Subject: 100 W servo motor for our small axes

We make servo drives and motion components. Customers who build small robot joints, grippers and indexing tables want a matching 100 W AC servo motor, without a brake. We would build 20,000 a year. We have our own foundry, press, moulding, turning and winding floors, and will pay for tooling. The works cost should stay under 40 euros.

It runs on our 220 V drive, which gives 0.92 A continuously and 2.85 A at peak. We need 0.32 N m continuous at 3,000 rpm, 0.95 N m peak and a top speed of 5,000 rpm. The drive expects a 17-bit absolute angle on a 5 V line, and turns counted while power is off, from a 3.6 V cell in the cable. After service it must run without being set up again.

The machine side is fixed: 40 mm square flange, pilot 30 h7 by 3 mm, two M4 screws on a 46 mm circle, on one diagonal. They go in from the motor's side, with washers and a straight 3 mm hex key. The shaft stands out 25 mm and is 8 h6 over the outer 20 mm, with a 3 x 3 x 14 key and an M3 end thread. It carries 76 N sideways at mid-length and 39 N pushed inward. Bearings should last 15,000 hours at 3,000 rpm.

Our cables fit two standard IP67 sockets: power, with 4 + 2 contacts on a 28.2 x 18.4 mm base, and encoder, with 7 contacts on a 21 x 12.4 mm base. Customers break power sockets, so a new one must go on without replacing the winding.

Motors stand side by side at 45 mm centres. Allow 75 mm behind the mounting face, 55 mm overall height with sockets, and 450 g. They work in coolant spray and 40 °C air, bolted to a metal plate. The motor must be IP67.

**Design reasoning**

## What the ratings ask of a 40 mm frame

0.32 N m at 3,000 rpm (314 rad/s) is 100 W. With 0.38 N m per ampere, this takes 0.84 A and the 0.95 N m peak takes 2.5 A with cold magnets. Near 100 °C they lose about 9 % of their flux, which makes it 0.93 and 2.75 A. The first is just over the drive's 0.92 A, so the coils must go from 76 turns to the 80 that their room holds, for 0.88 A. At 23 V per 1,000 rpm the back EMF reaches 115 V at 5,000 rpm, well under 220 V.

The 40 mm flange sets the section. A 36 mm stator leaves 2 mm of housing on the flat sides. The rotor is 23.1 mm over its wrapping and 25 mm long. Its surface shear is 0.32 / (2π × 0.01155² × 0.025) = 15 kPa, or 45 kPa at peak.

## Where the torque comes from

| Choice | Taken | Alternative | Why it loses |
|---|---|---|---|
| Poles and teeth | 10 and 12 | 8 and 12 | Winding factor 0.866 against 0.933; 24 cogging steps a turn against 60 |
| Stator | 12 separate teeth, wound in the open | Whole ring, needle-wound | A 1.2 mm needle lane takes 0.6 × 3.0 mm from each 5.6 mm² coil side; copper loss rises by nearly half |
| Frame | Flange and body in one | Tube with a front plate | One more wet joint, and only two corners left for its screws |
| Angle sensor | Magnet on the axis | Graduated disc | The disc must stay free of bearing grease, and works against the cost aim |
| Phase connection | Plug-in forks | Soldered leads | A new socket would mean soldering at the potted winding |

Each coil has 76 turns of 0.224 mm wire. The teeth close to a ring, with a vee tongue in each neighbour's groove. A polyester liner wraps each coil side and shuts the slot's mouth.

Ten 2.3 mm magnets sit on flats, between low ribs, under 0.15 mm of glass tape. The running gap is 0.3 mm. At 5,000 rpm a 2.2 g magnet pulls 0.0022 × 0.0102 × 524² = 6 N, which puts about 3 MPa in the tape.

## Getting the heat to the plate

Copper loss is 3 × 0.84² × 9 Ω = 19 W cold, about 27 W with the winding at 120 °C, and 32 W once the magnets are hot too. Epoxy fills the space round the coils, and the ring is shrunk into the housing with 0.04 mm of interference. At 90 °C the aluminium outgrows the steel by 10⁻⁵ × 70 × 36 = 0.025 mm, so 0.015 mm remains.

I expect 90 to 100 °C on the housing at rated load in 40 °C air. The encoder board will be about as hot, so its parts are bought in 125 °C grades.

Bare metal this hot burns a hand at a touch. The warning label therefore carries the hot-surface sign and sits on top, in front of the power socket; on the side the next motor would hide it. The manual must demand a guard on the machine wherever a hand can reach the motor.

## Two bearings and a steady sensor gap

The bearing centres are 43.4 mm apart, and the side load acts 17.6 mm ahead of the front one. The front bearing carries 76 × 61 / 43.4 = 107 N, the rear one 31 N.

The front bearing, 10 x 19 x 5, slides in its seat under a wave washer giving 28 × (1.6 − 0.8) = 22 N at its nominal gap. The rear one, 6 x 15 x 5, is held between a shoulder and a circlip, so any difference in heat growth is taken up at the front, away from the sensor. It takes 39 + 22 = 61 N of thrust.

With catalogue ratings near 1.7 kN:
- front: (1,700 / 107)³ million turns, about 22,000 h at 3,000 rpm
- rear: equivalent load 0.56 × 31 + 1.5 × 61 = 109 N, about 21,000 h

Shaft bending is highest at the rear of the 9 mm seal land: 76 × 14.3 / 71.6 = 15 MPa. The key presses on the keyway's wall with 950 / 3 / (1.5 × 12.5) = 17 MPa at peak torque.

## Running again after service

A 6 mm magnet in a brass hub turns 2.2 mm from the encoder board, with the angle chip between. A dowel under the bracket, two board screws that are not opposite and a rib in the cover let each part go on one way only.

The clearances still allow a shift. The dowel hole gives ±0.13° and the board's holes ±0.5°. From one extreme to the other that is 1.3°, or 6.4° electrical, which costs 0.6 % of torque. The drive starts as before. But unplugging the encoder board also cuts off the cell that keeps the turn count, so the machine must take its reference again. Once the shaft has left the machine's coupling, no count in the motor can keep that reference, so a question to the buyer: may the machine take its reference after the motor has been opened?

## Keeping water out and the hex key in

A lip seal closes the shaft. An O-ring, squeezed 22 %, closes the bracket; flat gaskets close the cover and both sockets. The power socket's screws end in blind holes.

The two corners behind the mounting screws are cut away, leaving 3.8 mm from screw axis to metal beside the head and 1.9 mm further back for the key. The flat seat behind each ear reaches 4.1 mm from the axis, so an 8 mm washer (ISO 7092) fits. The encoder socket stands over the upper of these corners. A scoop under its pedestal lets the key through, leaning 2°.

## Materials and processes at 20,000 a year

| Piece | Material | Process | What it asks of the shape |
|---|---|---|---|
| Housing | Aluminium A380 | Die-cast, turned, milled | Die opens across the diagonal, so it forms both corner reliefs; cored ends have draft |
| Rear bracket | Aluminium A380 | Die-cast, turned, painted | Spigot and bearing seat cut in one clamping |
| Encoder cover | PBT-GF30 V0 | Injection-moulded | Draft along the shaft; a slide for the pedestal |
| Shaft | Steel C45 | Turned, milled, land hardened, all seats but the core's ground | Diameters step down both ways from one collar; keyway and hub flat on one side |
| Laminations | Electrical steel M400-50A | Stamped, bonded | 0.5 mm sheets, 50 to a stack |
| Tooth caps | PBT-GF30 V0 | Injection-moulded | Gated on the peg |
| Balance discs | Brass C260 | Stamped | Metal to drill for balance |
| Encoder hub | Brass C360 | Turned, broached | Bore broached with its flat; magnet pocket then turned true to it |
| Boards | FR4 | Etched | Four layers |
| Gaskets, labels | NBR, PET | Die-cut | Flat outlines |

Bearings, seals, magnets, spring, circlip, liners, wire, resin, screws and sockets are bought.

## Wiring

The power socket's three phase tails run down through a window into forks on a ring-shaped board, which joins the coils in star. The earth lead is 26 mm long and ends under a screw on bare housing. Seven fine wires run from the encoder socket through the pedestal, once round behind the board, to a keyed plug. That slack lets the cover come away far enough to unplug it. No cable runs to the rotor.

## Building it and opening it

1. Wind the teeth, close the ring, solder on the board and pot.
2. Shrink the stator into the housing; a rib there enters a notch in the resin. Screw down the earth lug and fit the power socket.
3. Build and balance the rotor, then press on the front bearing and the bracket with its rear bearing.
4. Slide the rotor in from behind and screw down the bracket. Press in the oil seal.
5. Bond on the hub, turned clockwise against its flat. Hold the rotor's poles with direct current in the winding and bond in the magnet, its field held by a jig in the encoder board's seat. Fit the board, store the zero and close the cover.

For new bearings, the key and cover come off and the rotor leaves rearward with the bracket. The encoder hub sits behind the rear bearing and is wider than its journal, so changing that bearing breaks the hub's bond. On a round seat the zero would be lost with it, so shaft and hub have matching flats, 2 mm from the axis and 3 mm wide. Their play of 0.03 mm allows 0.03 / 1.5 = 0.02 rad, or 1.1° either way. The hub is therefore turned clockwise to its stop again while the new bond sets.

A new encoder board would need its zero stored if each magnet stood at an angle of its own. The jig gives all magnets one angle, within 1°, and spare boards come with one common zero, within 0.5°. With the 1.3° from the clearances that makes 2.8°, or 14° electrical, which costs 3 % of torque. Rated torque then takes 0.84 / 0.97 = 0.87 A with cold magnets, but 0.95 A with hot ones, over the drive's 0.92 A; 80 turns would bring that to about 0.9 A, with hardly any margin. The torque lost to these angle errors must be tested.

A new power socket needs its four screws and the earth screw.

## Check against the brief

| Target | Verdict |
|---|---|
| 0.32 and 0.95 N m on the drive's current | Rated torque missed by a hair with hot magnets: 0.93 A against 0.92 A, until the coils have 80 turns. Peak to be tested; 2.75 A expected against 2.85 A |
| 5,000 rpm | To be tested; torque there falls to about 0.2 N m continuous and 0.6 peak |
| 17-bit angle, turns counted with power off | To be tested |
| Runs after service without set-up | Missed: the machine must take its reference again once the encoder has been unplugged, which needs the buyer's word. The motor itself needs no new zero; the torque lost, up to 0.6 %, or 3 % with a spare encoder board, is to be tested |
| Flange, pilot, shaft end, sockets | Met; 40 mm flange, 4.5 mm holes on 46 mm, pilot 29.99 x 3 mm, shaft 25 mm out and 8 mm thick over the outer 21 mm, with 3 x 3 x 14 key and M3, socket bases 28.2 x 18.4 and 21 x 12.4 mm |
| Screws reached with a straight hex key | To be tested; the upper key leans 2° with little room |
| 76 N and 39 N, 15,000 h | To be tested; fatigue life is about 21,000 h at nominal preload, but the grease's life near 100 °C is open: the bearings' order must name a grease, and its life be worked out |
| Power socket replaceable | Met; five screws free it, and its tails unplug from the forks |
| 45 mm centres | Met; 40.1 mm over the side label |
| 75 mm behind the face | Met; 67.7 mm |
| 55 mm high | Met; 49.7 mm |
| 450 g | Met; about 380 g |
| 40 °C air, continuous | To be tested; the hot housing and encoder board stay an open question, as the closed body has no fins. The heat flow must first be worked out with neighbours 5 mm away and the buyer's plate, whose size we must ask |
| IP67, coolant spray | To be tested, with coolant too; the shaft seal must first change from NBR, good to about 100 °C, to FKM, as its lip rubs hotter than the housing |
| 40 euros | Not costed; bought parts and floor times must be priced before release; cast body, stamped teeth and magnetic sensor serve it |

design.py (build123d, millimetres) builds the pieces and their assembly, and ends with product, the parts list, where each made piece names the folder of its shop programs. Its other words: bodies: what moves as one, the first standing still; joins: how the copies of a body hold; joints: a tree, each at 0 in the pose drawn; flexible: thin and springy; cables: drawn only; order: each copy with the way it comes from, and how far; show: about six seconds of the product at work; stands: false if it is held, hung or bolted down; mounted: what a wall, door or bench holds; in_place: wound, tied or threaded where it sits; yearly: how many are made in a year; spec: the ratings, loads, sizes and flows of such a product; drives: what moves each axis; tools: tool points with their payload. Part 1 of 2:

FILE: design.py
"""100 W AC servo motor: 40 mm flange, 10 poles, 12 separately wound and potted teeth, 17-bit magnetic absolute encoder, IP67.

Motor frame: Y is the shaft's axis and counts backward from the mounting face, Z is up.
Flat pieces and standard parts are built along their own Z.
"""

from math import cos, radians, sin, sqrt, tan

from build123d import *


# ---- Body
SIDE = 40
HALF = SIDE / 2
CORNER_R = 1
EDGE_BREAK = 0.3
LEAD_IN = 0.3
HOUSING_END = 47.7
BRACKET_END = 51.2
COVER_START = 52
BODY_END = 67.7

# ---- Flange: servo frame 40, pilot 30 h7, two M4 screws on a 46 circle
EAR = 5
EAR_CAST, EAR_DRAFT = 5.4, 1.5
BOLT_CIRCLE = 46
BOLT_HOLE = 4.5
BOLT_AT = BOLT_CIRCLE / 2 / sqrt(2)
BOLTS = [(-BOLT_AT, BOLT_AT), (BOLT_AT, -BOLT_AT)]
PILOT_D = 29.99
PILOT_H = 3
PILOT_CHAMFER = 0.4
PILOT_NECK = (0.15, 0.5, 0.9)  # undercut at the root: depth, flat, whole length

# ---- Corner reliefs behind the ears; "edge" is where a relief meets the side, from the centre line
RELIEF_FLANK = 25
RELIEF_ROOT_R = 4
RELIEF_EDGE_R = 1.5
RELIEF_FRONT, RELIEF_REAR = 10.3, 12.3  # 3.8 from the screw's axis for its head, 1.9 for a 3 mm hex key
RELIEF_TAPER = (15.5, 33.3)
EAR_BAND, SPOT_FACE_D, WASHER_ROOM = 6.3, 25, 4.1  # behind each ear a flat seat for an ISO 7092 M4 washer; its root is one arc

# ---- Shaft end: 8 h6 with a DIN 6885 key 3 x 3 x 14 and an M3 end thread
SHAFT_TIP = -25
SHAFT_D = 8
TIP_CHAMFER = 0.5
KEY_W, KEY_L, KEY_OVER = 3, 14, 9.2
KEY_FLOOR = KEY_OVER - SHAFT_D / 2 - KEY_W
KEYWAY_W = 2.98
END_THREAD, END_THREAD_L, END_DRILL_L, END_SINK = 3, 6, 8, 3.6
SEAL_LAND_D = 9
SHAFT_BLEND_R = 1

# ---- Oil seal and bearings
SEAL_D, SEAL_W = 17, 4
SEAL_END = SEAL_W - PILOT_H
LIP_D = 14.5
WAVE_AT, WAVE_GAP, WAVE_FREE, WAVE_T, WAVE_TURNS = 1.8, 0.8, 1.6, 0.18, 2  # 28 N/mm; it preloads both bearings
WAVE_D, WAVE_BORE = 18.6, 15
FRONT_BEARING = (10, 19, 5, 12.9)  # 6800: bore, outside, width, inner ring
FRONT_BEARING_AT = WAVE_AT + WAVE_GAP
FRONT_SEAT_D = FRONT_BEARING[1] + 0.014  # G6: the outer ring slides under the wave washer, in frost too
REAR_BEARING = (6, 15, 5, 8.9)  # 696
REAR_BEARING_AT = 46
REAR_BEARING_END = REAR_BEARING_AT + REAR_BEARING[2]
REAR_SEAT_D = REAR_BEARING[1] - 0.005  # K6
JOURNAL_FIT = 0.005  # k5
CIRCLIP_GROOVE_D, CIRCLIP_GROOVE_W, CIRCLIP_T = 15.7, 1.1, 1  # the groove of DIN 472, 15 x 1
CIRCLIP_WALL, CIRCLIP_GAP = 1.4, 2.4  # a ring without lugs: it bears on the outer ring alone, clear of inner ring and shaft

# ---- Stator: twelve stacks of one tooth each, wound in pairs in the open, then closed to a ring and potted
TEETH = 12
HALF_PITCH = 180 / TEETH
TOOTH_ANGLES = [2 * HALF_PITCH * k for k in range(TEETH)]
LAMINATION_T, LAMINATIONS = 0.5, 50
STACK = LAMINATION_T * LAMINATIONS
STACK_AT = 10
STACK_MIDDLE, STACK_END = STACK_AT + STACK / 2, STACK_AT + STACK
STATOR_D, STATOR_BORE = 36, 23.7
TOOTH_W = 3
SLOT_SHOULDER, SLOT_BACK = 12.5, 15.8  # along a tooth, from the axis
SLOT_MOUTH, SLOT_R = 1.6, 0.25
JOINT_VEE, JOINT_R = 0.3, 0.5  # each yoke has a vee tongue on one side and its groove on the other
PEG_CIRCLE, PEG_HOLE, PEG_D, PEG_L = 33.8, 1, 0.9, 1.2  # alike in every tooth, which keeps the cogging low
LINER_T, LINER_OVER, LINER_LAP, LINER_PLAY = 0.125, 1.6, 1.8, 0.01  # past each end of the iron; overlap of the two flaps
INSULATOR_D, INSULATOR_H, INSULATOR_BAR_H, INSULATOR_BAR_R = 34.8, 4.4, 1.9, 0.3
INSULATOR_TIP_GAP, INSULATOR_YOKE_GAP = 0.2, 0.45  # from the slot's centre line
INSULATOR_GUARD_H, INSULATOR_FRONT_D, INSULATOR_FRONT_W = 3.8, 33.2, 4.4
INSULATOR_PIN_SEAT, INSULATOR_POST_W = 3.5, 2
COIL_PLAY = 0.015  # 5.6 mm2 a side hold 80 turns of 0.224 wire, grade 2, in layers; 76 give 23 V per 1000 rpm and 18 ohms
COIL_FROM, COIL_TO = SLOT_SHOULDER + LINER_T + COIL_PLAY, SLOT_BACK - LINER_T - COIL_PLAY
PIN_CIRCLE, PIN_D, PIN_HOLE, PIN_DEPTH, PIN_L = 33.2, 0.6, 0.64, 1.4, 3.7
PIN_TURN, KEY_TOOTH = 7, 60  # one tooth has its pin in the other of its two seats, so the board goes on one way only
PIN_ANGLES = {angle: angle + (-PIN_TURN if angle == KEY_TOOTH else PIN_TURN) for angle in TOOTH_ANGLES}
PIN_AT = STACK_END + INSULATOR_PIN_SEAT - PIN_DEPTH
LINK_BOARD_D, LINK_BOARD_BORE, BOARD_T, LINK_PIN_HOLE = 35, 24.4, 1, 0.8
LINK_BOARD_AT = STACK_END + INSULATOR_H
LINK_BOARD_TOP = LINK_BOARD_AT + BOARD_T
POTTING_AT, POTTING_STEP, POTTING_END = 3.1, 7.5, 43.6
POTTING_NOSE_D, POTTING_FRONT_D, POTTING_REAR_D = 33.5, 35.2, 35.8
STATOR_KEY_ANGLE, STATOR_KEY_W, STATOR_KEY_END, STATOR_KEY_PLAY = 285, 2.5, 4.6, 0.1  # a rib in the housing, a notch in the resin

# ---- Rotor
POLES = 10
CORE_D, CORE_SEAT_D, CORE_BORE = 18.2, 10, 9.96  # the core across its flats
RIB_W, RIB_H = 0.8, 0.6
MAGNET_T, MAGNET_L, MAGNET_PLAY = 2.3, STACK - 0.1, 0.03
WRAP_T = 0.15
DISC_D, DISC_T = 22.6, 1.5
DISCS_AT = (STACK_AT - DISC_T, STACK_END, STACK_END + DISC_T)
COLLAR_D = 11.6
TAIL_D = 8
HUB_SEAT_D, SHAFT_END, CENTRE_HOLE = 5, 54.5, 2
HUB_FLAT = 2  # from the axis, on the keyway's side: the encoder hub goes back at one angle only

# ---- Inside of the housing
BOSS_D, BOSS_END = 22.4, 7.2
FRONT_WALL, WELL_D, WELL_END = 2.4, 34, BOSS_END
END_TURN_D = 35.3
STATOR_SEAT_D = 35.96  # shrink fit: 115 MPa in the thinnest wall, and still 0.015 tight when hot
REAR_BORE_D = 36.1
PIN_RECESS_D, PIN_RECESS, PIN_RECESS_RAMP = 37, (36.5, 41.3), 1.2  # 1.6 clear of the coil pins, 1 of it resin; its front ramp leads the stator in
MOUTH_L, MOUTH_ANGLE = 1, 20  # leads the O-ring in
CORE_DRAFT, BORE_DRAFT = 3, 1
LEAD_WINDOW = (-2.5, 9.5, 39, 43.6)  # x from, x to, y from, y to: passes the power socket's nose
LEAD_WINDOW_R, LEAD_WINDOW_FLOOR = 2, 14
EARTH_AT, EARTH_DEPTH = (11.2, 32.6), 4.2

# ---- Rear bracket
BRACKET_SCREWS = [(16.5, 14.5), (-16.5, -14.5)]
BRACKET_SCREW_L, BRACKET_DRILL_L = 10, 8.5
BRACKET_DRAFT = 1.5
DOWEL_AT, DOWEL_D, DOWEL_L, DOWEL_DEPTH = (-14.2, -17.6), 2, 6, 3.5  # the bracket, and with it the encoder's zero, fits one way only
DOWEL_HOLE = 2.1  # the pin is m6, in a reamed seat in the housing
SPIGOT_D, SPIGOT_AT, SPIGOT_BORE = REAR_BORE_D - 0.03, 44, 31.6
ORING_BORE, ORING_CORD, ORING_GROOVE_D, ORING_GROOVE_W = 34, 1, 34.54, 1.3  # squeezed 22 %
ORING_GROOVE_END = HOUSING_END - MOUTH_L - 0.2  # wholly within the plain bore
REAR_BOSS_D, REAR_BOSS_AT, WEB_AT, WEB_END = 19.6, 41.8, 48.6, 52
SHOULDER_BORE = 12.4
REGISTER_END, REGISTER_PLAY = 53, 0.15  # centres and clocks the cover
RING_D, RING_BORE, RING_END = 30.6, 26.2, 61  # carries the encoder board

# ---- Encoder
HUB_D, HUB_BORE, HUB_L = 8.4, 5.03, 7
SENSOR_MAGNET = (6, 2.5)
MAGNET_POCKET_D = 6.04
ENCODER_BOARD_D, ENCODER_BOARD_AT, ENCODER_RECESS_D = 28, 60.2, 28.3
BOARD_SCREWS = [(11, 2), (-11.2, 0)]  # not opposite, so the board fits one way only
BOARD_BOSS_D, BOARD_HOLE, BOARD_DRILL_L = 4.2, 2.2, 5
HEADER_AT = (-3.2, 10.2)  # 7 ways at 1 mm, to the sizes of JST SH: the middle of its mouth
HEADER_SIZE = (9, 4.25, 2.9)
PLUG_SIZE, PLUG_DEPTH, PLUG_GRIP = (8, 5, 2), 3, 0.04
LOOP_AT, LOOP_R, LOOP_PITCH = 64.8, 6.2, 0.55  # the harness's slack, behind the board

# ---- Cover
COVER_WALL = 2
COVER_DRAFT = 0.6
CAVITY_DRAFT = 1
COVER_END_R = 2
WINDOW_IN, WINDOW_FROM, WINDOW_TO, WINDOW_END, WINDOW_R, WINDOW_END_R = 13.2, 11.5, 18.7, 57.2, 2.5, 0.7
COVER_SCREWS = [(10.6, 16.6), (-10.6, -16.6)]
COVER_SCREW_L, COVER_SCREW_SEAT, COVER_HOLE, COVER_COLLAR_D = 12, 60.4, 2.2, 3.9
CAVITY_CORNER = [(HALF - COVER_WALL, 9.6), (13, 9.6), (6.7, 14.9), (6.7, HALF - COVER_WALL)]
COVER_KEY = (4, 6, 1.4)  # x from, x to, height: a rib in the cover and a notch in the register let it on one way only
REAR_POCKET = [(18.2, 11.4), (18.2, 18.7), (8.3, 18.7), (8.3, 15.7), (13.5, 11.4)]
PEDESTAL_TOP, PEDESTAL_FOOT = 23.1, 10
CHANNEL = [(-21, 13.2), (-15.8, 13.9), (-15.8, 18.2), (-21, 18.8)]  # scoop under the pedestal: a hex key reaches the upper mounting screw at 2 degrees
CHANNEL_R = 2
HARNESS_WAY = (8.4, 5.6, 1)
GASKET_T, GASKET_INSET, GASKET_HOLE = 1, 0.15, 4  # 40 Shore A, squeezed to 0.8

# ---- Power socket, 4 + 2 contacts
POWER_AT = (5, 36.9)
POWER_BASE, POWER_BASE_R = (28.2, 18.4), 2.5
POWER_LEDGE, POWER_BASE_H, POWER_H = 3, 4.5, 8.5
POWER_SHROUD, POWER_SHROUD_R, POWER_WALL = (16, 12.3), 2, 0.9
POWER_SCREW_PITCH = (23.5, 13.7)
POWER_SCREWS = [(POWER_AT[0] + i * POWER_SCREW_PITCH[0] / 2, POWER_AT[1] + j * POWER_SCREW_PITCH[1] / 2) for i in (-1, 1) for j in (-1, 1)]
POWER_PLINTH = 0.3
POWER_BOSS_D, POWER_BOSS_H, POWER_BOSS_CHAMFER, POWER_BOSS_PLAY = 3.6, 1.8, 0.2, 0.1  # bosses under the socket locate it and keep its four holes blind
POWER_SCREW_L, POWER_DRILL_L = 5, 4.1
POWER_SCALLOP = 2.6
INSERT_PITCH, INSERT_D, INSERT_L, INSERT_SUNK = 24, 3, 3, 0.2
BLADE_PITCH, BLADE_ROW, BLADE, BLADE_H = 3, 2.6, (0.5, 2), 7
BLADES = [(k - 1.5) * BLADE_PITCH for k in range(4)]  # U, V, W, earth
BLADE_WELL = (12.6, 4.4, 0.8)
BRAKE_PITCH, BRAKE_ROW = 5, -2.6
POWER_ROOM, POWER_ROOM_H = (17.4, 13.6, 2), 2.6
POWER_GASKET = (20.4, 16.6, 3.5)  # gasket and socket lie on one milled plane
GASKET_SEAT = 0.8

# ---- The socket's phase tails plug straight down into forks on the connection board
TAIL_ROW, TAIL_W, TAIL_END = 5, 1, 13  # from the socket's middle; its end from the axis
NOSE, NOSE_PLAY = (7.8, 2), 0.2  # sheathes the tails down to the receptacle, in a well in the resin
FORKS = [POWER_AT[0] + x for x in BLADES[:3]]
FORK_W, FORK_L, FORK_FOOT, FORK_TOP, FORK_GRIP = 1.5, 2.3, 12.4, 14.9, 0.04
RECEPTACLE, RECEPTACLE_TOP, RECEPTACLE_MOUTH = (9, 3.2, 2.8), 15.3, (1.1, 1.6)

# ---- Encoder socket, 7 contacts
SIGNAL_BASE, SIGNAL_BASE_R, SIGNAL_BASE_H, SIGNAL_H = (21, 12.4), 2, 2.4, 6.6
SIGNAL_AT = (SIGNAL_BASE[0] / 2 - HALF, BODY_END - SIGNAL_BASE[1] / 2)
SIGNAL_SHROUD, SIGNAL_SHROUD_R, SIGNAL_WALL = (10, 7.5), 1, 0.8
SIGNAL_SCREW_PITCH, SIGNAL_SCREW_HEAD, SIGNAL_LEDGE = 16.4, (3, 1), 1.4
SIGNAL_SCREW_L, SIGNAL_SCREW_HOLE = 5, 1.8  # into inserts like the plug's, so that no screw wedges the pedestal's thin side
SIGNAL_PLUG_HOLES, SIGNAL_PLUG_HOLE_D = (15.6, 8.2), 2
PLUG_THREAD, PLUG_INSERT_D, PLUG_INSERT_L, PLUG_INSERT_HOLE_L = 1.6, 2.6, 3, 3.5  # the plug's four screws pass the socket into brass in the pedestal
SIGNAL_PINS = [(k - 3, 1 if k % 2 == 0 else -1) for k in range(7)]
SIGNAL_PIN_D, SIGNAL_TAIL = 0.6, 1
SIGNAL_GASKET = (11.8, 9, 2.7)

# ---- Labels, without their print
LABEL_T = 0.1
PIN_LABEL, PIN_LABEL_AT = (20, 25, 1), (37.1, -4.5)
WARNING_SIDE, WARNING_AT = 15.6, (5, 12)  # printed with the hot-surface sign; on top, where the next motor can't hide it

ON_BASE = (Align.CENTER, Align.CENTER, Align.MIN)
UNDER_BASE = (Align.CENTER, Align.CENTER, Align.MAX)


# ---- Planes and sketches
def slope(angle):
    return tan(radians(angle))


def polar(r, angle):
    return r * cos(radians(angle)), r * sin(radians(angle))


def turned(corner, angle):
    c, s = polar(1, angle)
    return (corner[0] * c - corner[1] * s, corner[0] * s + corner[1] * c, *corner[2:])


def across(y):
    """The plane square to the shaft at y, seen from the shaft's end."""
    return Plane.XZ.offset(-y)


def from_rear(y):
    """A plane at y that faces backward; holes go forward from it."""
    return Plane(origin=(0, y, 0), x_dir=(1, 0, 0), z_dir=(0, 1, 0))


def round_axis(r, angle):
    """A place on a plane that faces backward, at an angle as seen from the shaft's end."""
    return Locations(Rot(0, 0, -angle) * Pos(r, 0))


def outline(corners, plane=Plane.XY):
    """A closed outline through (x, y) or (x, y, corner radius)."""
    with BuildSketch() as sketch:
        Polygon(*[c[:2] for c in corners], align=None)
        for x, y, r in (c for c in corners if len(c) == 3 and c[2]):
            fillet(sketch.vertices().sort_by_distance((x, y, 0))[0], r)
    face = sketch.sketch.face()
    return plane * (face if face.normal_at().Z > 0 else -face)


def inset(corners, by):
    """The corners of a counter-clockwise outline, with every side moved inward."""
    moved = []
    for before, here, after in zip([corners[-1], *corners], corners, [*corners[1:], corners[0]]):
        a, b = ((Vector(q[:2]) - Vector(p[:2])).normalized().rotate(Axis.Z, 90) for p, q in ((before, here), (here, after)))
        point = Vector(here[:2]) + (a + b) * (by / (1 + a.dot(b)))
        moved.append((point.X, point.Y, *here[2:]))
    return moved


def opposite(corners):
    return [(-c[0], -c[1], *c[2:]) for c in corners]


def drafted(corners, y_from, y_to, angle):
    """The two sections of a prism along the shaft that narrows from y_from to y_to."""
    return [outline(corners, across(y_from)), outline(inset(corners, abs(y_to - y_from) * slope(angle)), across(y_to))]


def relief_corners(edge, edge_r):
    """The vee of the upper left relief."""
    root = HALF - (HALF - edge) / (1 + slope(RELIEF_FLANK))
    return [(-edge, HALF, edge_r), (-root, root, RELIEF_ROOT_R), (-HALF, edge, edge_r)]


def body_corners(edge=RELIEF_REAR, corner_r=CORNER_R, edge_r=RELIEF_EDGE_R):
    half = [(HALF, HALF, corner_r), *relief_corners(edge, edge_r)]
    return half + opposite(half)


def cavity_corners():
    half = [(*c, 1) for c in CAVITY_CORNER] + inset(body_corners(edge_r=1), COVER_WALL)[1:4]
    (x0, x1, height), wall = COVER_KEY, COVER_WALL - HALF
    key = [(x0, wall, 0.5), (x0, wall + height, 0.5), (x1, wall + height, 0.5), (x1, wall, 0.5)]
    return half + opposite(half[:4]) + key + opposite(half[4:])


def window_corners():
    return [(HALF + 1, WINDOW_FROM), (HALF + 1, WINDOW_TO), (WINDOW_IN, WINDOW_TO, WINDOW_R), (WINDOW_IN, WINDOW_FROM, WINDOW_R)]


def beside_slot(radial, gap):
    """A point given from a slot's centre line, in the frame of the tooth on +X."""
    c, s = polar(1, HALF_PITCH)
    return radial * c + gap * s, radial * s - gap * c


def short_of_slot(along, gap):
    """The point at that distance along the tooth which lies gap short of the slot's centre line."""
    return along, along * slope(HALF_PITCH) - gap / cos(radians(HALF_PITCH))


def flipped(corners):
    return [(c[0], -c[1], *c[2:]) for c in corners]


def tooth_side(outside, tip_gap, yoke_gap, r, vee=0.0):
    """One side of a tooth from bore to rim; the bore's and the rim's arcs are the rounded corners on the tooth's centre line."""
    def arc(radius, angle, gap):
        rest = radians(HALF_PITCH - angle)
        return (radius / cos(radians(angle)), 0, radius), (*beside_slot((radius - gap * sin(rest)) / cos(rest), gap), r)

    (bore, tip), (rim, corner) = arc(STATOR_BORE / 2, 9, tip_gap), arc(outside / 2, 13, yoke_gap)
    joint = [(*beside_slot((SLOT_BACK / cos(radians(HALF_PITCH)) + outside / 2) / 2, -vee), JOINT_R)] if vee else []
    return [bore, tip, (*short_of_slot(SLOT_SHOULDER, tip_gap), r), (SLOT_SHOULDER, TOOTH_W / 2, r), (SLOT_BACK, TOOTH_W / 2, r),
            (*short_of_slot(SLOT_BACK, yoke_gap), r), *joint, corner, rim]


def segment_corners():
    tongue, groove = (tooth_side(STATOR_D, SLOT_MOUTH / 2, 0, SLOT_R, vee) for vee in (JOINT_VEE, -JOINT_VEE))
    return flipped(groove) + tongue[-2:0:-1]


def insulator_corners():
    side = tooth_side(INSULATOR_D, INSULATOR_TIP_GAP, INSULATOR_YOKE_GAP, 0)
    return flipped(side) + side[-2:0:-1]


def liner_corners(skin):
    """One face of the film: inner flap, shoulder, flank, back of the slot, outer flap."""
    outer, inner, aside, r = LINER_PLAY + skin, 2 * LINER_PLAY + LINER_T + skin, TOOTH_W / 2 + skin, SLOT_R - skin
    return [short_of_slot(SLOT_SHOULDER + LINER_T + LINER_LAP, inner), short_of_slot(SLOT_SHOULDER + skin, inner), (SLOT_SHOULDER + skin, aside, r),
            (SLOT_BACK - skin, aside, r), short_of_slot(SLOT_BACK - skin, outer), short_of_slot(SLOT_SHOULDER + LINER_PLAY, outer)]


def blind_hole(d, depth, drill):
    """Half the section of a tapped or plain hole below its mouth, with the drill's point."""
    return [(0, 0), (d / 2, 0), (d / 2, -depth), (drill / 2, -depth), (0, -depth - 0.3 * drill)]


def make_hole(d, depth, drill):
    with BuildPart() as hole:
        revolve(outline(blind_hole(d, depth, drill), Plane.XZ), Axis.Z)
    return hole.part


# ---- Housing
def housing_bore():
    """Radius and y of the inside, from the pilot to the rear face."""
    seal, seat, boss, rear = SEAL_D / 2, FRONT_SEAT_D / 2, BOSS_D / 2, REAR_BORE_D / 2
    return [
        (seal + LEAD_IN, -PILOT_H), (seal, LEAD_IN - PILOT_H), (seal, SEAL_END), (LIP_D / 2, SEAL_END),
        (LIP_D / 2, WAVE_AT), (seat, WAVE_AT), (seat, BOSS_END - LEAD_IN), (seat + LEAD_IN, BOSS_END),
        (boss, BOSS_END), (boss + (BOSS_END - FRONT_WALL) * slope(CORE_DRAFT), FRONT_WALL, 1),
        (WELL_D / 2 - (WELL_END - FRONT_WALL) * slope(BORE_DRAFT), FRONT_WALL, 0.8), (WELL_D / 2, WELL_END),
        (END_TURN_D / 2, WELL_END), (END_TURN_D / 2, STACK_AT), (STATOR_SEAT_D / 2, STACK_AT),
        (STATOR_SEAT_D / 2, PIN_RECESS[0] - PIN_RECESS_RAMP), *[(PIN_RECESS_D / 2, y) for y in PIN_RECESS], (rear, PIN_RECESS[1] + PIN_RECESS_RAMP),
        (rear, HOUSING_END - MOUTH_L), (rear + MOUTH_L * slope(MOUTH_ANGLE), HOUSING_END),
    ]


def pilot_profile():
    r, (depth, flat, length) = PILOT_D / 2, PILOT_NECK
    return [(r - PILOT_CHAMFER, -PILOT_H), (r, PILOT_CHAMFER - PILOT_H), (r, -length), (r - depth, -flat), (r - depth, 0)]


def make_housing_body(front=0.0, rear=HOUSING_END):
    """The square body with its ears and reliefs, as the die forms it across the diagonal."""
    with BuildPart() as flange:
        with BuildSketch(across(front)):
            RectangleRounded(SIDE, SIDE, CORNER_R)
        extrude(amount=front - EAR_BAND)
        for way in (1, -1):
            back = Vector(-way * slope(EAR_DRAFT) / sqrt(2), 1, way * slope(EAR_DRAFT) / sqrt(2))
            split(bisect_by=Plane(origin=(-way * HALF, EAR_CAST, way * HALF), z_dir=back), keep=Keep.BOTTOM)
    with BuildPart() as body:
        stations = [(EAR, RELIEF_FRONT), (RELIEF_TAPER[0], RELIEF_FRONT), (RELIEF_TAPER[1], RELIEF_REAR), (rear, RELIEF_REAR)]
        loft([outline(body_corners(edge), across(y)) for y, edge in stations], ruled=True)
        add(flange.part)
    return body.part


def spot_face_centres():
    reach = (BOLT_CIRCLE / 2 - WASHER_ROOM + SPOT_FACE_D / 2) / sqrt(2)
    return [(-reach, reach), (reach, -reach)]


def make_stator_key():
    """The rib across the well, which clocks the stator."""
    inner, outer, foot = BOSS_D / 2 - 0.5, WELL_D / 2 + 0.5, FRONT_WALL - 0.5
    with BuildPart() as rib:
        with BuildSketch(from_rear(STATOR_KEY_END)), round_axis((inner + outer) / 2, STATOR_KEY_ANGLE):
            Rectangle(outer - inner, STATOR_KEY_W)
        extrude(amount=foot - STATOR_KEY_END, taper=-CORE_DRAFT)
        fillet(rib.faces().sort_by(Axis.Y)[-1].edges().sort_by(SortBy.LENGTH)[-2:], 0.5)
    return rib.part


def make_housing():
    with BuildPart() as housing:
        add(make_housing_body())
        chamfer(housing.faces().sort_by(Axis.Y)[0].edges(), EDGE_BREAK)
        revolve(outline([(0, 0), (0, -PILOT_H), *pilot_profile()]), Axis.Y)
        revolve(outline([(0, HOUSING_END), (0, -PILOT_H), *housing_bore()]), Axis.Y, mode=Mode.SUBTRACT)
        add(make_stator_key())
        with Locations(across(EAR_BAND)), Locations(*spot_face_centres()):
            Cylinder(SPOT_FACE_D / 2, EAR_BAND - EAR, align=ON_BASE, mode=Mode.SUBTRACT)
        with Locations(across(0)), Locations(*BOLTS):
            CounterSinkHole(BOLT_HOLE / 2, BOLT_HOLE / 2 + EDGE_BREAK, EAR + 0.5, 90)
        # Window for the power socket's nose
        x0, x1, y0, y1 = LEAD_WINDOW
        with BuildSketch(Plane.XY.offset(LEAD_WINDOW_FLOOR)), Locations(((x0 + x1) / 2, (y0 + y1) / 2)):
            RectangleRounded(x1 - x0, y1 - y0, LEAD_WINDOW_R)
        extrude(amount=HALF, mode=Mode.SUBTRACT)
        # Bosses with blind, flat-bottomed M2 holes for the socket
        with Locations((0, 0, HALF)), Locations(*POWER_SCREWS):
            Cylinder(POWER_BOSS_D / 2, POWER_BOSS_H, align=ON_BASE)
        chamfer(housing.edges().group_by(Axis.Z)[-1], POWER_BOSS_CHAMFER)
        with Locations((0, 0, HALF + POWER_BOSS_H)), Locations(*POWER_SCREWS):
            Cylinder(1, POWER_DRILL_L, align=UNDER_BASE, mode=Mode.SUBTRACT)
        with Locations((*EARTH_AT, HALF)):
            Cylinder(1, EARTH_DEPTH, align=UNDER_BASE, mode=Mode.SUBTRACT)
        # M3 for the bracket
        with Locations(*[from_rear(HOUSING_END).shift_origin((x, HOUSING_END, z)) for x, z in BRACKET_SCREWS]):
            add(make_hole(3, BRACKET_DRILL_L, 2.5), mode=Mode.SUBTRACT)
        with Locations(from_rear(HOUSING_END)), Locations((DOWEL_AT[0], -DOWEL_AT[1])):
            add(make_hole(DOWEL_D, DOWEL_DEPTH + 0.7, 1.8), mode=Mode.SUBTRACT)
            Cone(0, DOWEL_D / 2 + 0.2, DOWEL_D / 2 + 0.2, align=UNDER_BASE, mode=Mode.SUBTRACT)
    return housing.part


# ---- Rear bracket
def spigot_profile():
    r, root, groove = SPIGOT_D / 2, ORING_GROOVE_D / 2, ORING_GROOVE_END - ORING_GROOVE_W
    return [(r - LEAD_IN, SPIGOT_AT), (r, SPIGOT_AT + LEAD_IN), (r, groove), (root, groove), (root, ORING_GROOVE_END), (r, ORING_GROOVE_END), (r, HOUSING_END)]


def bracket_well():
    """The cored ring between bearing boss and spigot."""
    return [(REAR_BOSS_D / 2, REAR_BOSS_AT), (REAR_BOSS_D / 2 + (WEB_AT - REAR_BOSS_AT) * slope(CORE_DRAFT), WEB_AT, 1),
            (SPIGOT_BORE / 2 - (WEB_AT - SPIGOT_AT) * slope(CORE_DRAFT), WEB_AT, 1), (SPIGOT_BORE / 2, SPIGOT_AT)]


def bracket_bore():
    r, groove = REAR_SEAT_D / 2, REAR_BEARING_AT - CIRCLIP_GROOVE_W
    return [(SHOULDER_BORE / 2, WEB_END), (SHOULDER_BORE / 2, REAR_BEARING_END), (r, REAR_BEARING_END), (r, REAR_BEARING_AT),
            (CIRCLIP_GROOVE_D / 2, REAR_BEARING_AT), (CIRCLIP_GROOVE_D / 2, groove), (r, groove), (r, REAR_BOSS_AT + LEAD_IN), (r + LEAD_IN, REAR_BOSS_AT)]


def make_ring_core(top):
    """The room inside the encoder ring, round two bosses for the board's screws."""
    lean = {y: (RING_END - y) * slope(CORE_DRAFT) for y in (top, WEB_END)}
    with BuildPart() as core:
        revolve(outline([(0, top), *[(RING_BORE / 2 - lean[y], y) for y in lean], (0, WEB_END)]), Axis.Y)
        for x, z in BOARD_SCREWS:
            for y in lean:
                with BuildSketch(across(y)):
                    SlotCenterPoint((1.25 * x, 1.25 * z), (x, z), BOARD_BOSS_D + 2 * lean[y])
            loft(mode=Mode.SUBTRACT)
        fillet([e for e in core.edges() if abs(e.center().Z) > 0.2 and abs(e.center().X) > BOARD_SCREWS[0][0] + 0.5 and WEB_END + 1 < e.center().Y < top - 1], 1)
        fillet(core.faces().sort_by(Axis.Y)[0].edges(), 0.6)
    return core.part


def make_bracket_back(front=HOUSING_END, top=RING_END):
    """Plate, register and encoder ring as they are cast."""
    ring = [(RING_D / 2, REGISTER_END, 0.5), (RING_D / 2 - (top - REGISTER_END) * slope(BRACKET_DRAFT), top)]
    with BuildPart() as register:
        loft(drafted(inset(cavity_corners(), REGISTER_PLAY), BRACKET_END, REGISTER_END + 0.5, CORE_DRAFT))
        revolve(outline([(0, WEB_END), (RING_D / 2, WEB_END), (RING_D / 2, top), (0, top)]), Axis.Y)
        revolve(outline([(SIDE, REGISTER_END), *ring, (SIDE, top)]), Axis.Y, mode=Mode.SUBTRACT)
    with BuildPart() as back:
        loft(drafted(inset(body_corners(), (front - HOUSING_END) * slope(BRACKET_DRAFT)), front, BRACKET_END, BRACKET_DRAFT))
        fillet(back.faces().sort_by(Axis.Y)[-1].edges(), EDGE_BREAK)
        add(register.part)
        add(make_ring_core(top), mode=Mode.SUBTRACT)
    return back.part


def make_rear_bracket():
    with BuildPart() as bracket:
        add(make_bracket_back())
        revolve(outline([(0, SPIGOT_AT), *spigot_profile(), (0, HOUSING_END)]), Axis.Y)
        revolve(outline([(0, REAR_BOSS_AT), (SPIGOT_BORE / 2, REAR_BOSS_AT), (SPIGOT_BORE / 2, SPIGOT_AT), (0, SPIGOT_AT)]), Axis.Y)
        revolve(outline([*bracket_well(), (SPIGOT_BORE / 2, REAR_BOSS_AT)]), Axis.Y, mode=Mode.SUBTRACT)
        revolve(outline([(0, REAR_BOSS_AT), (0, WEB_END), *bracket_bore()]), Axis.Y, mode=Mode.SUBTRACT)
        recess = ENCODER_RECESS_D / 2
        revolve(outline([(0, ENCODER_BOARD_AT), (recess, ENCODER_BOARD_AT), (recess, RING_END - LEAD_IN), (recess + LEAD_IN, RING_END), (0, RING_END)]), Axis.Y, mode=Mode.SUBTRACT)
        with Locations(across(HOUSING_END)):
            with Locations(*BRACKET_SCREWS):
                Cylinder(3.4 / 2, BRACKET_END - HOUSING_END, align=UNDER_BASE, mode=Mode.SUBTRACT)
            with Locations(*COVER_SCREWS):
                Cylinder(1, BRACKET_END - HOUSING_END, align=UNDER_BASE, mode=Mode.SUBTRACT)
            with Locations(DOWEL_AT):
                Cylinder(DOWEL_HOLE / 2, BRACKET_END - HOUSING_END, align=UNDER_BASE, mode=Mode.SUBTRACT)
        with Locations(*[from_rear(ENCODER_BOARD_AT).shift_origin((x, ENCODER_BOARD_AT, z)) for x, z in BOARD_SCREWS]):
            add(make_hole(2, BOARD_DRILL_L, 1.6), mode=Mode.SUBTRACT)
    return bracket.part


# ---- Encoder cover
def pedestal_corners(z):
    """The pedestal's plan at height z: its sides follow the cover's draft, its front the slide's."""
    front = BODY_END - SIGNAL_BASE[1] - (PEDESTAL_TOP - z) * slope(CAVITY_DRAFT)
    left = lambda y: (y - COVER_START) * slope(COVER_DRAFT) - HALF
    right = lambda y: 2 * SIGNAL_AT[0] - left(y)
    return [(x(y), y, SIGNAL_BASE_R) for x, y in ((left, front), (right, front), (right, BODY_END), (left, BODY_END))]


def make_channel():
    corners = [CHANNEL[0], *[(*c, CHANNEL_R) for c in CHANNEL[1:3]], CHANNEL[3]]
    with BuildPart() as channel:
        loft(drafted(corners, BODY_END + 1, COVER_START + 2, COVER_DRAFT))
    return channel.part


def make_cover_skin():
    """The cover's outside, solid."""
    with BuildPart() as pedestal:
        loft([outline(pedestal_corners(z), Plane.XY.offset(z)) for z in (PEDESTAL_FOOT, PEDESTAL_TOP)])
        add(make_channel(), mode=Mode.SUBTRACT)
    with BuildPart() as skin:
        loft(drafted(body_corners(corner_r=0, edge_r=0), COVER_START, BODY_END, COVER_DRAFT))
        fillet(skin.faces().sort_by(Axis.Y)[-1].edges(), COVER_END_R)
        for x, z, r in (c for c in body_corners() if HALF in (abs(c[0]), abs(c[1]))):
            fillet(skin.edges().sort_by_distance((x, COVER_START + 5, z))[0], r)
        add(pedestal.part)
    return skin.part


def make_cover_room():
    """What the core forms: the room for the encoder and the windows for the bracket's screw heads."""
    with BuildPart() as room:
        loft(drafted(cavity_corners(), COVER_START, BODY_END - COVER_WALL, CAVITY_DRAFT))
        fillet(room.faces().sort_by(Axis.Y)[-1].edges(), 0.4)
        for corners in (window_corners(), opposite(window_corners())):
            loft(drafted(corners, COVER_START, WINDOW_END, CAVITY_DRAFT))
        fillet([e for e in room.edges().filter_by_position(Axis.Y, WINDOW_END - 0.01, WINDOW_END + 0.01) if abs(e.center().X) < HALF], WINDOW_END_R)
    return room.part


def make_pedestal_cores():
    """What the slide forms: the way for the harness, and the seats of the inserts for the socket's and the plug's screws."""
    with BuildPart() as cores:
        top = Plane.XY.offset(PEDESTAL_TOP).shift_origin((*SIGNAL_AT, PEDESTAL_TOP))
        with BuildSketch(top.rotated((180, 0, 0))):
            RectangleRounded(*HARNESS_WAY)
        extrude(amount=PEDESTAL_TOP - PEDESTAL_FOOT, taper=CAVITY_DRAFT)
        with Locations(top):
            with GridLocations(SIGNAL_SCREW_PITCH, 0, 2, 1):
                Cylinder(PLUG_INSERT_D / 2, PLUG_INSERT_HOLE_L, align=UNDER_BASE)
            with GridLocations(*SIGNAL_PLUG_HOLES, 2, 2):
                Cylinder(PLUG_INSERT_D / 2, PLUG_INSERT_HOLE_L, align=UNDER_BASE)
    return cores.part


def make_cover_hole():
    length = COVER_SCREW_SEAT - BRACKET_END
    with BuildPart() as hole:
        Cone(COVER_HOLE / 2 + length * slope(COVER_DRAFT), COVER_HOLE / 2, length, align=ON_BASE)
    return hole.part


def make_encoder_cover():
    with BuildPart() as cover:
        add(make_cover_skin())
        add(make_cover_room(), mode=Mode.SUBTRACT)
        add(make_pedestal_cores(), mode=Mode.SUBTRACT)
        # Pockets core the full corners from behind and sink the screws
        pocket = [(*c, 1.2) for c in REAR_POCKET]
        for corners in (pocket, opposite(pocket)):
            loft(drafted(corners, BODY_END, COVER_SCREW_SEAT, COVER_DRAFT), mode=Mode.SUBTRACT)
        # Collars bear on the bracket and limit the gasket's squeeze
        with Locations(across(COVER_START)), Locations(*COVER_SCREWS):
            Cylinder(COVER_COLLAR_D / 2, COVER_START - BRACKET_END, align=ON_BASE)
        with Locations(across(COVER_SCREW_SEAT)), Locations(*COVER_SCREWS):
            add(make_cover_hole(), mode=Mode.SUBTRACT)
    return cover.part


# ---- Gaskets and labels
def cover_gasket_corners():
    """The body's outline, open at the two windows."""
    body, edge = inset(body_corners(), GASKET_INSET), HALF - GASKET_INSET
    half = [(edge, WINDOW_FROM), *window_corners()[:1:-1], (edge, WINDOW_TO), *body[:4]]
    return half + opposite(half)


def make_cover_gasket():
    with BuildPart() as gasket:
        with BuildSketch():
            add(outline(cover_gasket_corners()))
            add(outline(cavity_corners()), mode=Mode.SUBTRACT)
            with Locations(*COVER_SCREWS):
                Circle(GASKET_HOLE / 2, mode=Mode.SUBTRACT)
        extrude(amount=GASKET_T / 2, both=True)
    return gasket.part


def make_frame_gasket(outside, inside):
    with BuildPart() as gasket:
        with BuildSketch():
            RectangleRounded(*outside)
            RectangleRounded(*inside, mode=Mode.SUBTRACT)
        extrude(amount=GASKET_T / 2, both=True)
    return gasket.part


def make_power_gasket():
    return make_frame_gasket(POWER_GASKET, POWER_ROOM)


def make_signal_gasket():
    return make_frame_gasket(SIGNAL_GASKET, HARNESS_WAY)


def make_pin_label():
    with BuildPart() as label:
        with BuildSketch():
            RectangleRounded(*PIN_LABEL)
        extrude(amount=LABEL_T)
    return label.part


def warning_corners():
    return [(*polar(WARNING_SIDE / sqrt(3), angle), 0.4) for angle in (90, 210, 330)]


def make_warning_label():
    with BuildPart() as label:
        extrude(outline(warning_corners()), LABEL_T)
    return label.part


# ---- Shaft and rotor
FRONT_JOURNAL_D = FRONT_BEARING[0] + JOURNAL_FIT
REAR_JOURNAL_D = REAR_BEARING[0] + JOURNAL_FIT
COLLAR_AT, COLLAR_END = FRONT_BEARING_AT + FRONT_BEARING[2], STACK_AT - DISC_T
CORE_SEAT_END = DISCS_AT[-1] + DISC_T + 1
BLEND_L = sqrt(SHAFT_BLEND_R**2 - (SHAFT_BLEND_R - (SEAL_LAND_D - SHAFT_D) / 2) ** 2)


def shaft_front():
    """Radius and y from the seal land to the collar."""
    land, journal, start = SEAL_LAND_D / 2, FRONT_JOURNAL_D / 2, FRONT_BEARING_AT - 0.8
    return [(land, -PILOT_H), (land, start), (journal, start + 0.8), (journal, COLLAR_AT), (COLLAR_D / 2, COLLAR_AT)]


def shaft_rear():
    """Radius and y from the rear end to the collar."""
    hub, journal, core, step = HUB_SEAT_D / 2, REAR_JOURNAL_D / 2, CORE_SEAT_D / 2, REAR_BEARING_END - 0.2
    return [(hub - LEAD_IN, SHAFT_END), (hub, SHAFT_END - LEAD_IN), (hub, step), (journal - LEAD_IN, step), (journal, step - LEAD_IN),
            (journal, REAR_BEARING_AT), (TAIL_D / 2, REAR_BEARING_AT), (TAIL_D / 2, CORE_SEAT_END), (core - 0.4, CORE_SEAT_END),
            (core, CORE_SEAT_END - 0.8), (core, COLLAR_END), (COLLAR_D / 2, COLLAR_END)]


def make_shaft():
    r, blend = SHAFT_D / 2, -PILOT_H - BLEND_L
    with BuildPart() as shaft:
        with BuildSketch():
            with BuildLine():
                Polyline((0, SHAFT_END), (0, SHAFT_TIP), (r - TIP_CHAMFER, SHAFT_TIP), (r, SHAFT_TIP + TIP_CHAMFER), (r, blend))
                TangentArc((r, blend), shaft_front()[0], tangent=(0, 1))
                Polyline(*shaft_front(), *shaft_rear()[::-1], (0, SHAFT_END))
            make_face()
        revolve(axis=Axis.Y)
        with Locations(across(SHAFT_TIP)):
            add(make_hole(END_THREAD, END_DRILL_L, 2.5), mode=Mode.SUBTRACT)
            Cone(0, END_SINK / 2, END_SINK / 2, align=UNDER_BASE, mode=Mode.SUBTRACT)
        with Locations(from_rear(SHAFT_END)):
            Cone(0, CENTRE_HOLE / 2, CENTRE_HOLE / 2 / slope(30), align=UNDER_BASE, mode=Mode.SUBTRACT)
        with BuildSketch(Plane.XY.offset(KEY_FLOOR)), Locations((0, SHAFT_TIP)):
            SlotOverall(2 * KEY_L, KEYWAY_W, rotation=90)
        extrude(amount=KEY_W, mode=Mode.SUBTRACT)
        # Flat for the encoder hub
        with Locations((0, REAR_BEARING_END - 0.2, HUB_FLAT)):
            Box(HUB_SEAT_D, HUB_L, HUB_SEAT_D, align=(Align.CENTER, Align.MIN, Align.MIN), mode=Mode.SUBTRACT)
    return shaft.part


def make_key():
    with BuildPart() as key:
        with BuildSketch():
            SlotOverall(2 * KEY_L, KEY_W, rotation=90)
            split(bisect_by=Plane.XZ, keep=Keep.BOTTOM)
        extrude(amount=KEY_W)
        chamfer([e for z in (0, -1) for e in key.faces().sort_by(Axis.Z)[z].edges() if e.center().Y > 0.1], 0.2)
    return key.part


def rotor_corners():
    """Ten flats for the magnets, with a rib between each two."""
    c, s = polar(1, 180 / POLES)
    foot = (CORE_D / 2 - RIB_W / 2 * s) / c
    rib = [(foot, -RIB_W / 2, 0), (foot + RIB_H, -RIB_W / 2, 0.25), (foot + RIB_H, RIB_W / 2, 0.25), (foot, RIB_W / 2, 0)]
    return [turned(corner, (k + 0.5) * 360 / POLES) for k in range(POLES) for corner in rib]


def make_rotor_lamination():
    with BuildPart() as lamination:
        extrude(outline(rotor_corners()), LAMINATION_T)
        Hole(CORE_BORE / 2)
    return lamination.part


def make_rotor_magnet():
    """A loaf, flat below and crowned, which makes the back EMF a sine."""
    with BuildPart() as magnet:
        with BuildSketch():
            Circle(CORE_D / 2 + MAGNET_T)
            split(bisect_by=Plane.YZ.offset(CORE_D / 2))
        extrude(amount=MAGNET_L / 2, both=True)
        for way in (1, -1):
            normal = Vector(polar(1, way * (180 / POLES - 90)))
            split(bisect_by=Plane(origin=normal * (RIB_W / 2 + MAGNET_PLAY), z_dir=normal), keep=Keep.TOP)
        chamfer(magnet.edges().filter_by(Axis.Z).group_by(Axis.X)[-1], 0.2)
    return magnet.part


def make_ring(outside, bore, length):
    with BuildPart() as ring:
        with BuildSketch():
            Circle(outside / 2)
            Circle(bore / 2, mode=Mode.SUBTRACT)
        extrude(amount=length)
    return ring.part


def make_magnet_wrap():
    return make_ring(CORE_D + 2 * (MAGNET_T + WRAP_T), CORE_D + 2 * MAGNET_T, STACK)


def make_balance_disc():
    return make_ring(DISC_D, CORE_BORE, DISC_T)


def hub_bore():
    """Radius and length from the magnet's end to the bearing's."""
    pocket, bore, floor = MAGNET_POCKET_D / 2, HUB_BORE / 2, HUB_L - SENSOR_MAGNET[1]
    return [(pocket + LEAD_IN, HUB_L), (pocket, HUB_L - LEAD_IN), (pocket, floor), (bore, floor), (bore, LEAD_IN), (bore + LEAD_IN, 0)]


def make_encoder_hub():
    r = HUB_D / 2
    with BuildPart() as hub:
        revolve(outline([*hub_bore(), (r - LEAD_IN, 0), (r, LEAD_IN), (r, HUB_L - LEAD_IN), (r - LEAD_IN, HUB_L)], Plane.XZ), Axis.Z)
        # The bore's flat, with the same play as its round; -Y is the keyway's side
        with Locations((0, -HUB_FLAT - (HUB_BORE - HUB_SEAT_D) / 2, LEAD_IN)):
            Box(r, 1, HUB_L - SENSOR_MAGNET[1] - LEAD_IN, align=(Align.CENTER, Align.MAX, Align.MIN))
    return hub.part


def make_sensor_magnet():
    with BuildPart() as magnet:
        Cylinder(SENSOR_MAGNET[0] / 2, SENSOR_MAGNET[1], align=ON_BASE)
        chamfer(magnet.edges().filter_by(GeomType.CIRCLE), 0.2, 0.15)
    return magnet.part


# ---- Stator
def make_stator_lamination():
    """One tooth with its share of the yoke; the hole stacks the sheets and takes the insulators' pegs."""
    with BuildPart() as lamination:
        extrude(outline(segment_corners()), LAMINATION_T)
        with Locations((PEG_CIRCLE / 2, 0)):
            Hole(PEG_HOLE / 2)
    return lamination.part


def make_tooth_cap():
    """Covers a tooth's end: a bar for the end turns between a guard and a wall. A peg locates it, and the liners along the bar's flanks square it."""
    with BuildPart() as cap:
        extrude(outline(insulator_corners()), INSULATOR_H)
        with BuildSketch(Plane.YZ.offset(SLOT_SHOULDER)):
            Rectangle(HALF, HALF)
            RectangleRounded(TOOTH_W, 2 * INSULATOR_BAR_H, INSULATOR_BAR_R, mode=Mode.SUBTRACT)
        extrude(amount=SLOT_BACK - SLOT_SHOULDER, mode=Mode.SUBTRACT)
        with Locations((0, 0, INSULATOR_GUARD_H)):
            Cylinder(SLOT_SHOULDER + 1, INSULATOR_H, align=ON_BASE, mode=Mode.SUBTRACT)
        with Locations((PEG_CIRCLE / 2, 0)):
            Cylinder(PEG_D / 2, PEG_L, align=UNDER_BASE)
        chamfer(cap.edges().group_by(Axis.Z)[0].sort_by(Axis.X)[-1], 0.15)
    return cap.part


def make_end_insulator():
    """The front cap; its wall steps in to enter the housing's well."""
    with BuildPart() as insulator:
        add(make_tooth_cap())
        with BuildSketch(mode=Mode.PRIVATE) as kept:
            Circle(INSULATOR_FRONT_D / 2)
            Rectangle(SIDE, INSULATOR_FRONT_W, mode=Mode.INTERSECT)
            Circle(SLOT_SHOULDER + 1)
        with BuildSketch(Plane.XY.offset(INSULATOR_BAR_H)):
            Circle(HALF)
            add(kept.sketch, mode=Mode.SUBTRACT)
        extrude(amount=INSULATOR_H, mode=Mode.SUBTRACT)
    return insulator.part


def make_terminal_insulator():
    """The rear cap: a post for the connection board, between two seats for the coil's pin."""
    with BuildPart() as insulator:
        add(make_tooth_cap())
        with Locations((SLOT_BACK, 0, INSULATOR_PIN_SEAT)), GridLocations(0, INSULATOR_POST_W + 4, 1, 2):
            Box(4, 4, INSULATOR_H, align=ON_BASE, mode=Mode.SUBTRACT)
        with Locations(*[(*polar(PIN_CIRCLE / 2, way * PIN_TURN), INSULATOR_PIN_SEAT) for way in (1, -1)]):
            Cylinder(PIN_HOLE / 2, PIN_DEPTH, align=UNDER_BASE, mode=Mode.SUBTRACT)
    return insulator.part


def make_slot_liner():
    """Wraps one side of a coil. Its flaps are folded over each other after winding: they shut the slot's mouth and part the phases."""
    with BuildPart() as liner:
        extrude(outline(liner_corners(0) + liner_corners(LINER_T)[::-1]), STACK / 2 + LINER_OVER, both=True)
    return liner.part


COIL_EYE = (TOOTH_W + 2 * (LINER_T + COIL_PLAY), STACK + 2 * INSULATOR_BAR_H, INSULATOR_BAR_R)

def make_coil_hull(start, end):
    width, length, r = COIL_EYE
    with BuildPart() as hull:
        for along in (start, end):
            build = short_of_slot(along, 2 * (LINER_T + LINER_PLAY) + COIL_PLAY)[1] - width / 2
            with BuildSketch(Plane.YZ.offset(along)):
                RectangleRounded(width + 2 * build, length + 2 * build, r + build)
        loft()
    return hull.part


def make_coil():
    """The room that the turns fill round the tooth on +X."""
    with BuildPart() as coil:
        add(make_coil_hull(COIL_FROM, COIL_TO))
        with BuildSketch(Plane.YZ):
            RectangleRounded(*COIL_EYE)
        extrude(amount=SLOT_BACK, mode=Mode.SUBTRACT)
    return coil.part


def make_potting():
    """Epoxy, cast under vacuum round coils, pins and board; faces backward from the mounting face. It also fills the room between the turns"""
    bore, nose, front, rear = (d / 2 for d in (STATOR_BORE, POTTING_NOSE_D, POTTING_FRONT_D, POTTING_REAR_D))
    profile = [(bore, POTTING_AT), (nose - 0.6, POTTING_AT), (nose, POTTING_AT + 0.6), (nose, POTTING_STEP), (front, POTTING_STEP), (front, STACK_AT),
               (SLOT_SHOULDER + 1, STACK_AT), (SLOT_SHOULDER + 1, STACK_END), (rear, STACK_END), (rear, POTTING_END), (bore + LEAD_IN, POTTING_END), (bore, POTTING_END - LEAD_IN)]
    with BuildPart() as tooth:
        extrude(outline(segment_corners(), Plane.XY.offset(STACK_AT)), STACK)
        add(Pos(0, 0, STACK_AT) * Rot(180, 0, 0) * make_end_insulator())
        add(Pos(0, 0, STACK_END) * make_terminal_insulator())
        add(Pos(0, 0, STACK_MIDDLE) * make_coil_hull(SLOT_SHOULDER, SLOT_BACK))
    with BuildPart() as potting:
        revolve(outline(profile, Plane.XZ), Axis.Z)
        with BuildSketch(Plane.XY.offset(STACK_MIDDLE)):
            RegularPolygon(SLOT_BACK, TEETH, major_radius=False, rotation=HALF_PITCH)
            RegularPolygon(SLOT_SHOULDER, TEETH, major_radius=False, rotation=HALF_PITCH, mode=Mode.SUBTRACT)
        extrude(amount=STACK / 2 + LINER_OVER, both=True, mode=Mode.SUBTRACT)
        with PolarLocations(0, TEETH):
            add(tooth.part, mode=Mode.SUBTRACT)
        with Locations((0, 0, LINK_BOARD_AT)):
            add(make_ring(LINK_BOARD_D, LINK_BOARD_BORE, BOARD_T), mode=Mode.SUBTRACT)
        with Locations(*[(*polar(PIN_CIRCLE / 2, -angle), PIN_AT) for angle in PIN_ANGLES.values()]):
            Cylinder(PIN_HOLE / 2, PIN_L, align=ON_BASE, mode=Mode.SUBTRACT)
        # The receptacle, and the well over it for the socket's nose
        with Locations((FORKS[1], -RECEPTACLE_TOP, LINK_BOARD_TOP)):
            Box(*RECEPTACLE, align=(Align.CENTER, Align.MIN, Align.MIN), mode=Mode.SUBTRACT)
        with Locations((FORKS[1], -RECEPTACLE_TOP, POWER_AT[1] + TAIL_ROW)):
            Box(NOSE[0] + 4 * NOSE_PLAY, HALF, NOSE[1] + 2 * NOSE_PLAY, align=(Align.CENTER, Align.MAX, Align.CENTER), mode=Mode.SUBTRACT)
        # The notch for the housing's rib, with a lead-in
        half, floor = STATOR_KEY_W / 2 + STATOR_KEY_PLAY, STATOR_KEY_END + 0.3
        side = [(half + 0.6, POTTING_AT), (half + 0.05, POTTING_AT + 0.6), (half, floor)]
        extrude(outline(side + [(-u, v) for u, v in side[::-1]], Plane.YZ.rotated((0, 0, -STATOR_KEY_ANGLE))), HALF, mode=Mode.SUBTRACT)
    return potting.part


def make_pin(d, length, chamfer_part=6):
    with BuildPart() as pin:
        Cylinder(d / 2, length, align=ON_BASE)
        chamfer(pin.edges().filter_by(GeomType.CIRCLE), d / chamfer_part)
    return pin.part


def make_connection_board():
    """Faces backward, so that its -Y is the motor's top."""
    with BuildPart() as board:
        add(make_ring(LINK_BOARD_D, LINK_BOARD_BORE, BOARD_T))
        with Locations(*[polar(PIN_CIRCLE / 2, -angle) for angle in PIN_ANGLES.values()]):
            Hole(LINK_PIN_HOLE / 2)
    return board.part


def make_encoder_board():
    """Faces backward; the angle chip is on its underside, on the axis."""
    with BuildPart() as board:
        Cylinder(ENCODER_BOARD_D / 2, BOARD_T, align=ON_BASE)
        with Locations(*flipped(BOARD_SCREWS)):
            Hole(BOARD_HOLE / 2)
    return board.part


# ---- Sockets and plugs
def make_power_socket():
    (length, width), (pitch_x, pitch_y) = POWER_BASE, POWER_SCREW_PITCH
    with BuildPart() as socket:
        with BuildSketch() as base:
            RectangleRounded(length, width, POWER_BASE_R)
        extrude(amount=POWER_LEDGE)
        with BuildSketch(Plane.XY.offset(POWER_LEDGE)) as deck:
            Rectangle(length, width)
            with GridLocations(pitch_x + 2 * POWER_SCALLOP, pitch_y + 2 * POWER_SCALLOP, 2, 2):
                RectangleRounded(4 * POWER_SCALLOP, 4 * POWER_SCALLOP, POWER_SCALLOP + 1, mode=Mode.SUBTRACT)
            fillet([v for v in deck.vertices() if abs(v.X) > length / 2 - 0.01 or abs(v.Y) > width / 2 - 0.01], 1)
        extrude(amount=POWER_BASE_H - POWER_LEDGE)
        with BuildSketch(Plane.XY.offset(POWER_BASE_H)):
            RectangleRounded(*[s + 2 * POWER_PLINTH for s in POWER_SHROUD], POWER_SHROUD_R + POWER_PLINTH)
        extrude(amount=POWER_PLINTH)
        with BuildSketch(Plane.XY.offset(POWER_BASE_H)):
            RectangleRounded(*POWER_SHROUD, POWER_SHROUD_R)
        extrude(amount=POWER_H - POWER_BASE_H)
        chamfer(socket.edges().group_by(Axis.Z)[-1], EDGE_BREAK)
        with BuildSketch(Plane.XY.offset(POWER_BASE_H)):
            RectangleRounded(*[s - 2 * POWER_WALL for s in POWER_SHROUD], POWER_SHROUD_R - POWER_WALL)
        extrude(amount=POWER_H, mode=Mode.SUBTRACT)
        # A wall round the blades and sleeves round the brake contacts key the plug
        with BuildSketch(Plane.XY.offset(POWER_BASE_H)), Locations((0, BLADE_ROW)):
            RectangleRounded(*BLADE_WELL)
            RectangleRounded(BLADE_WELL[0] - 1, BLADE_WELL[1] - 1, BLADE_WELL[2] - 0.5, mode=Mode.SUBTRACT)
        extrude(amount=2.6)
        with Locations((0, BRAKE_ROW, POWER_BASE_H)), GridLocations(BRAKE_PITCH, 0, 2, 1):
            Box(3.6, 3.6, 3, align=ON_BASE)
            Box(2.2, 2.4, 3, align=ON_BASE, mode=Mode.SUBTRACT)
        with BuildSketch():
            RectangleRounded(*POWER_ROOM)
        extrude(amount=POWER_ROOM_H, mode=Mode.SUBTRACT)
        with BuildSketch():
            RectangleRounded(*[s + 0.4 for s in POWER_GASKET])
        extrude(amount=GASKET_SEAT, mode=Mode.SUBTRACT)
        with BuildSketch(Plane.XY.offset(POWER_ROOM_H)), Locations((BLADES[1], TAIL_ROW)):
            RectangleRounded(*NOSE, 0.4)
        extrude(amount=RECEPTACLE_TOP + NOSE_PLAY - HALF - POWER_ROOM_H)
        chamfer(socket.edges().group_by(Axis.Z)[0], 0.2)
        with GridLocations(pitch_x, pitch_y, 2, 2):
            Hole(1.1)
            Cylinder(POWER_BOSS_D / 2 + POWER_BOSS_PLAY, POWER_BOSS_H + POWER_BOSS_PLAY, align=ON_BASE, mode=Mode.SUBTRACT)
        with Locations((0, 0, POWER_BASE_H)), GridLocations(INSERT_PITCH, 0, 2, 1):
            Hole(1.2, INSERT_SUNK)
        with Locations((0, 0, POWER_BASE_H - INSERT_SUNK)), GridLocations(INSERT_PITCH, 0, 2, 1):
            Cylinder(INSERT_D / 2, INSERT_L, align=UNDER_BASE, mode=Mode.SUBTRACT)
        with Locations(*[(x, 0) for x in BLADES[:3]]):
            add(make_power_contact(), mode=Mode.SUBTRACT)
        with Locations((BLADES[3], 0)):
            add(make_earth_contact(), mode=Mode.SUBTRACT)
        with Locations((0, BRAKE_ROW, 0)), GridLocations(BRAKE_PITCH, 0, 2, 1):
            Box(BLADE[0], 1.2, POWER_H, align=ON_BASE, mode=Mode.SUBTRACT)
    return socket.part


def blade_tip():
    front, back = BLADE_ROW - BLADE[1] / 2, BLADE_ROW + BLADE[1] / 2
    return [(back, BLADE_H - 0.5), (back - 0.5, BLADE_H), (front + 0.5, BLADE_H), (front, BLADE_H - 0.5)]
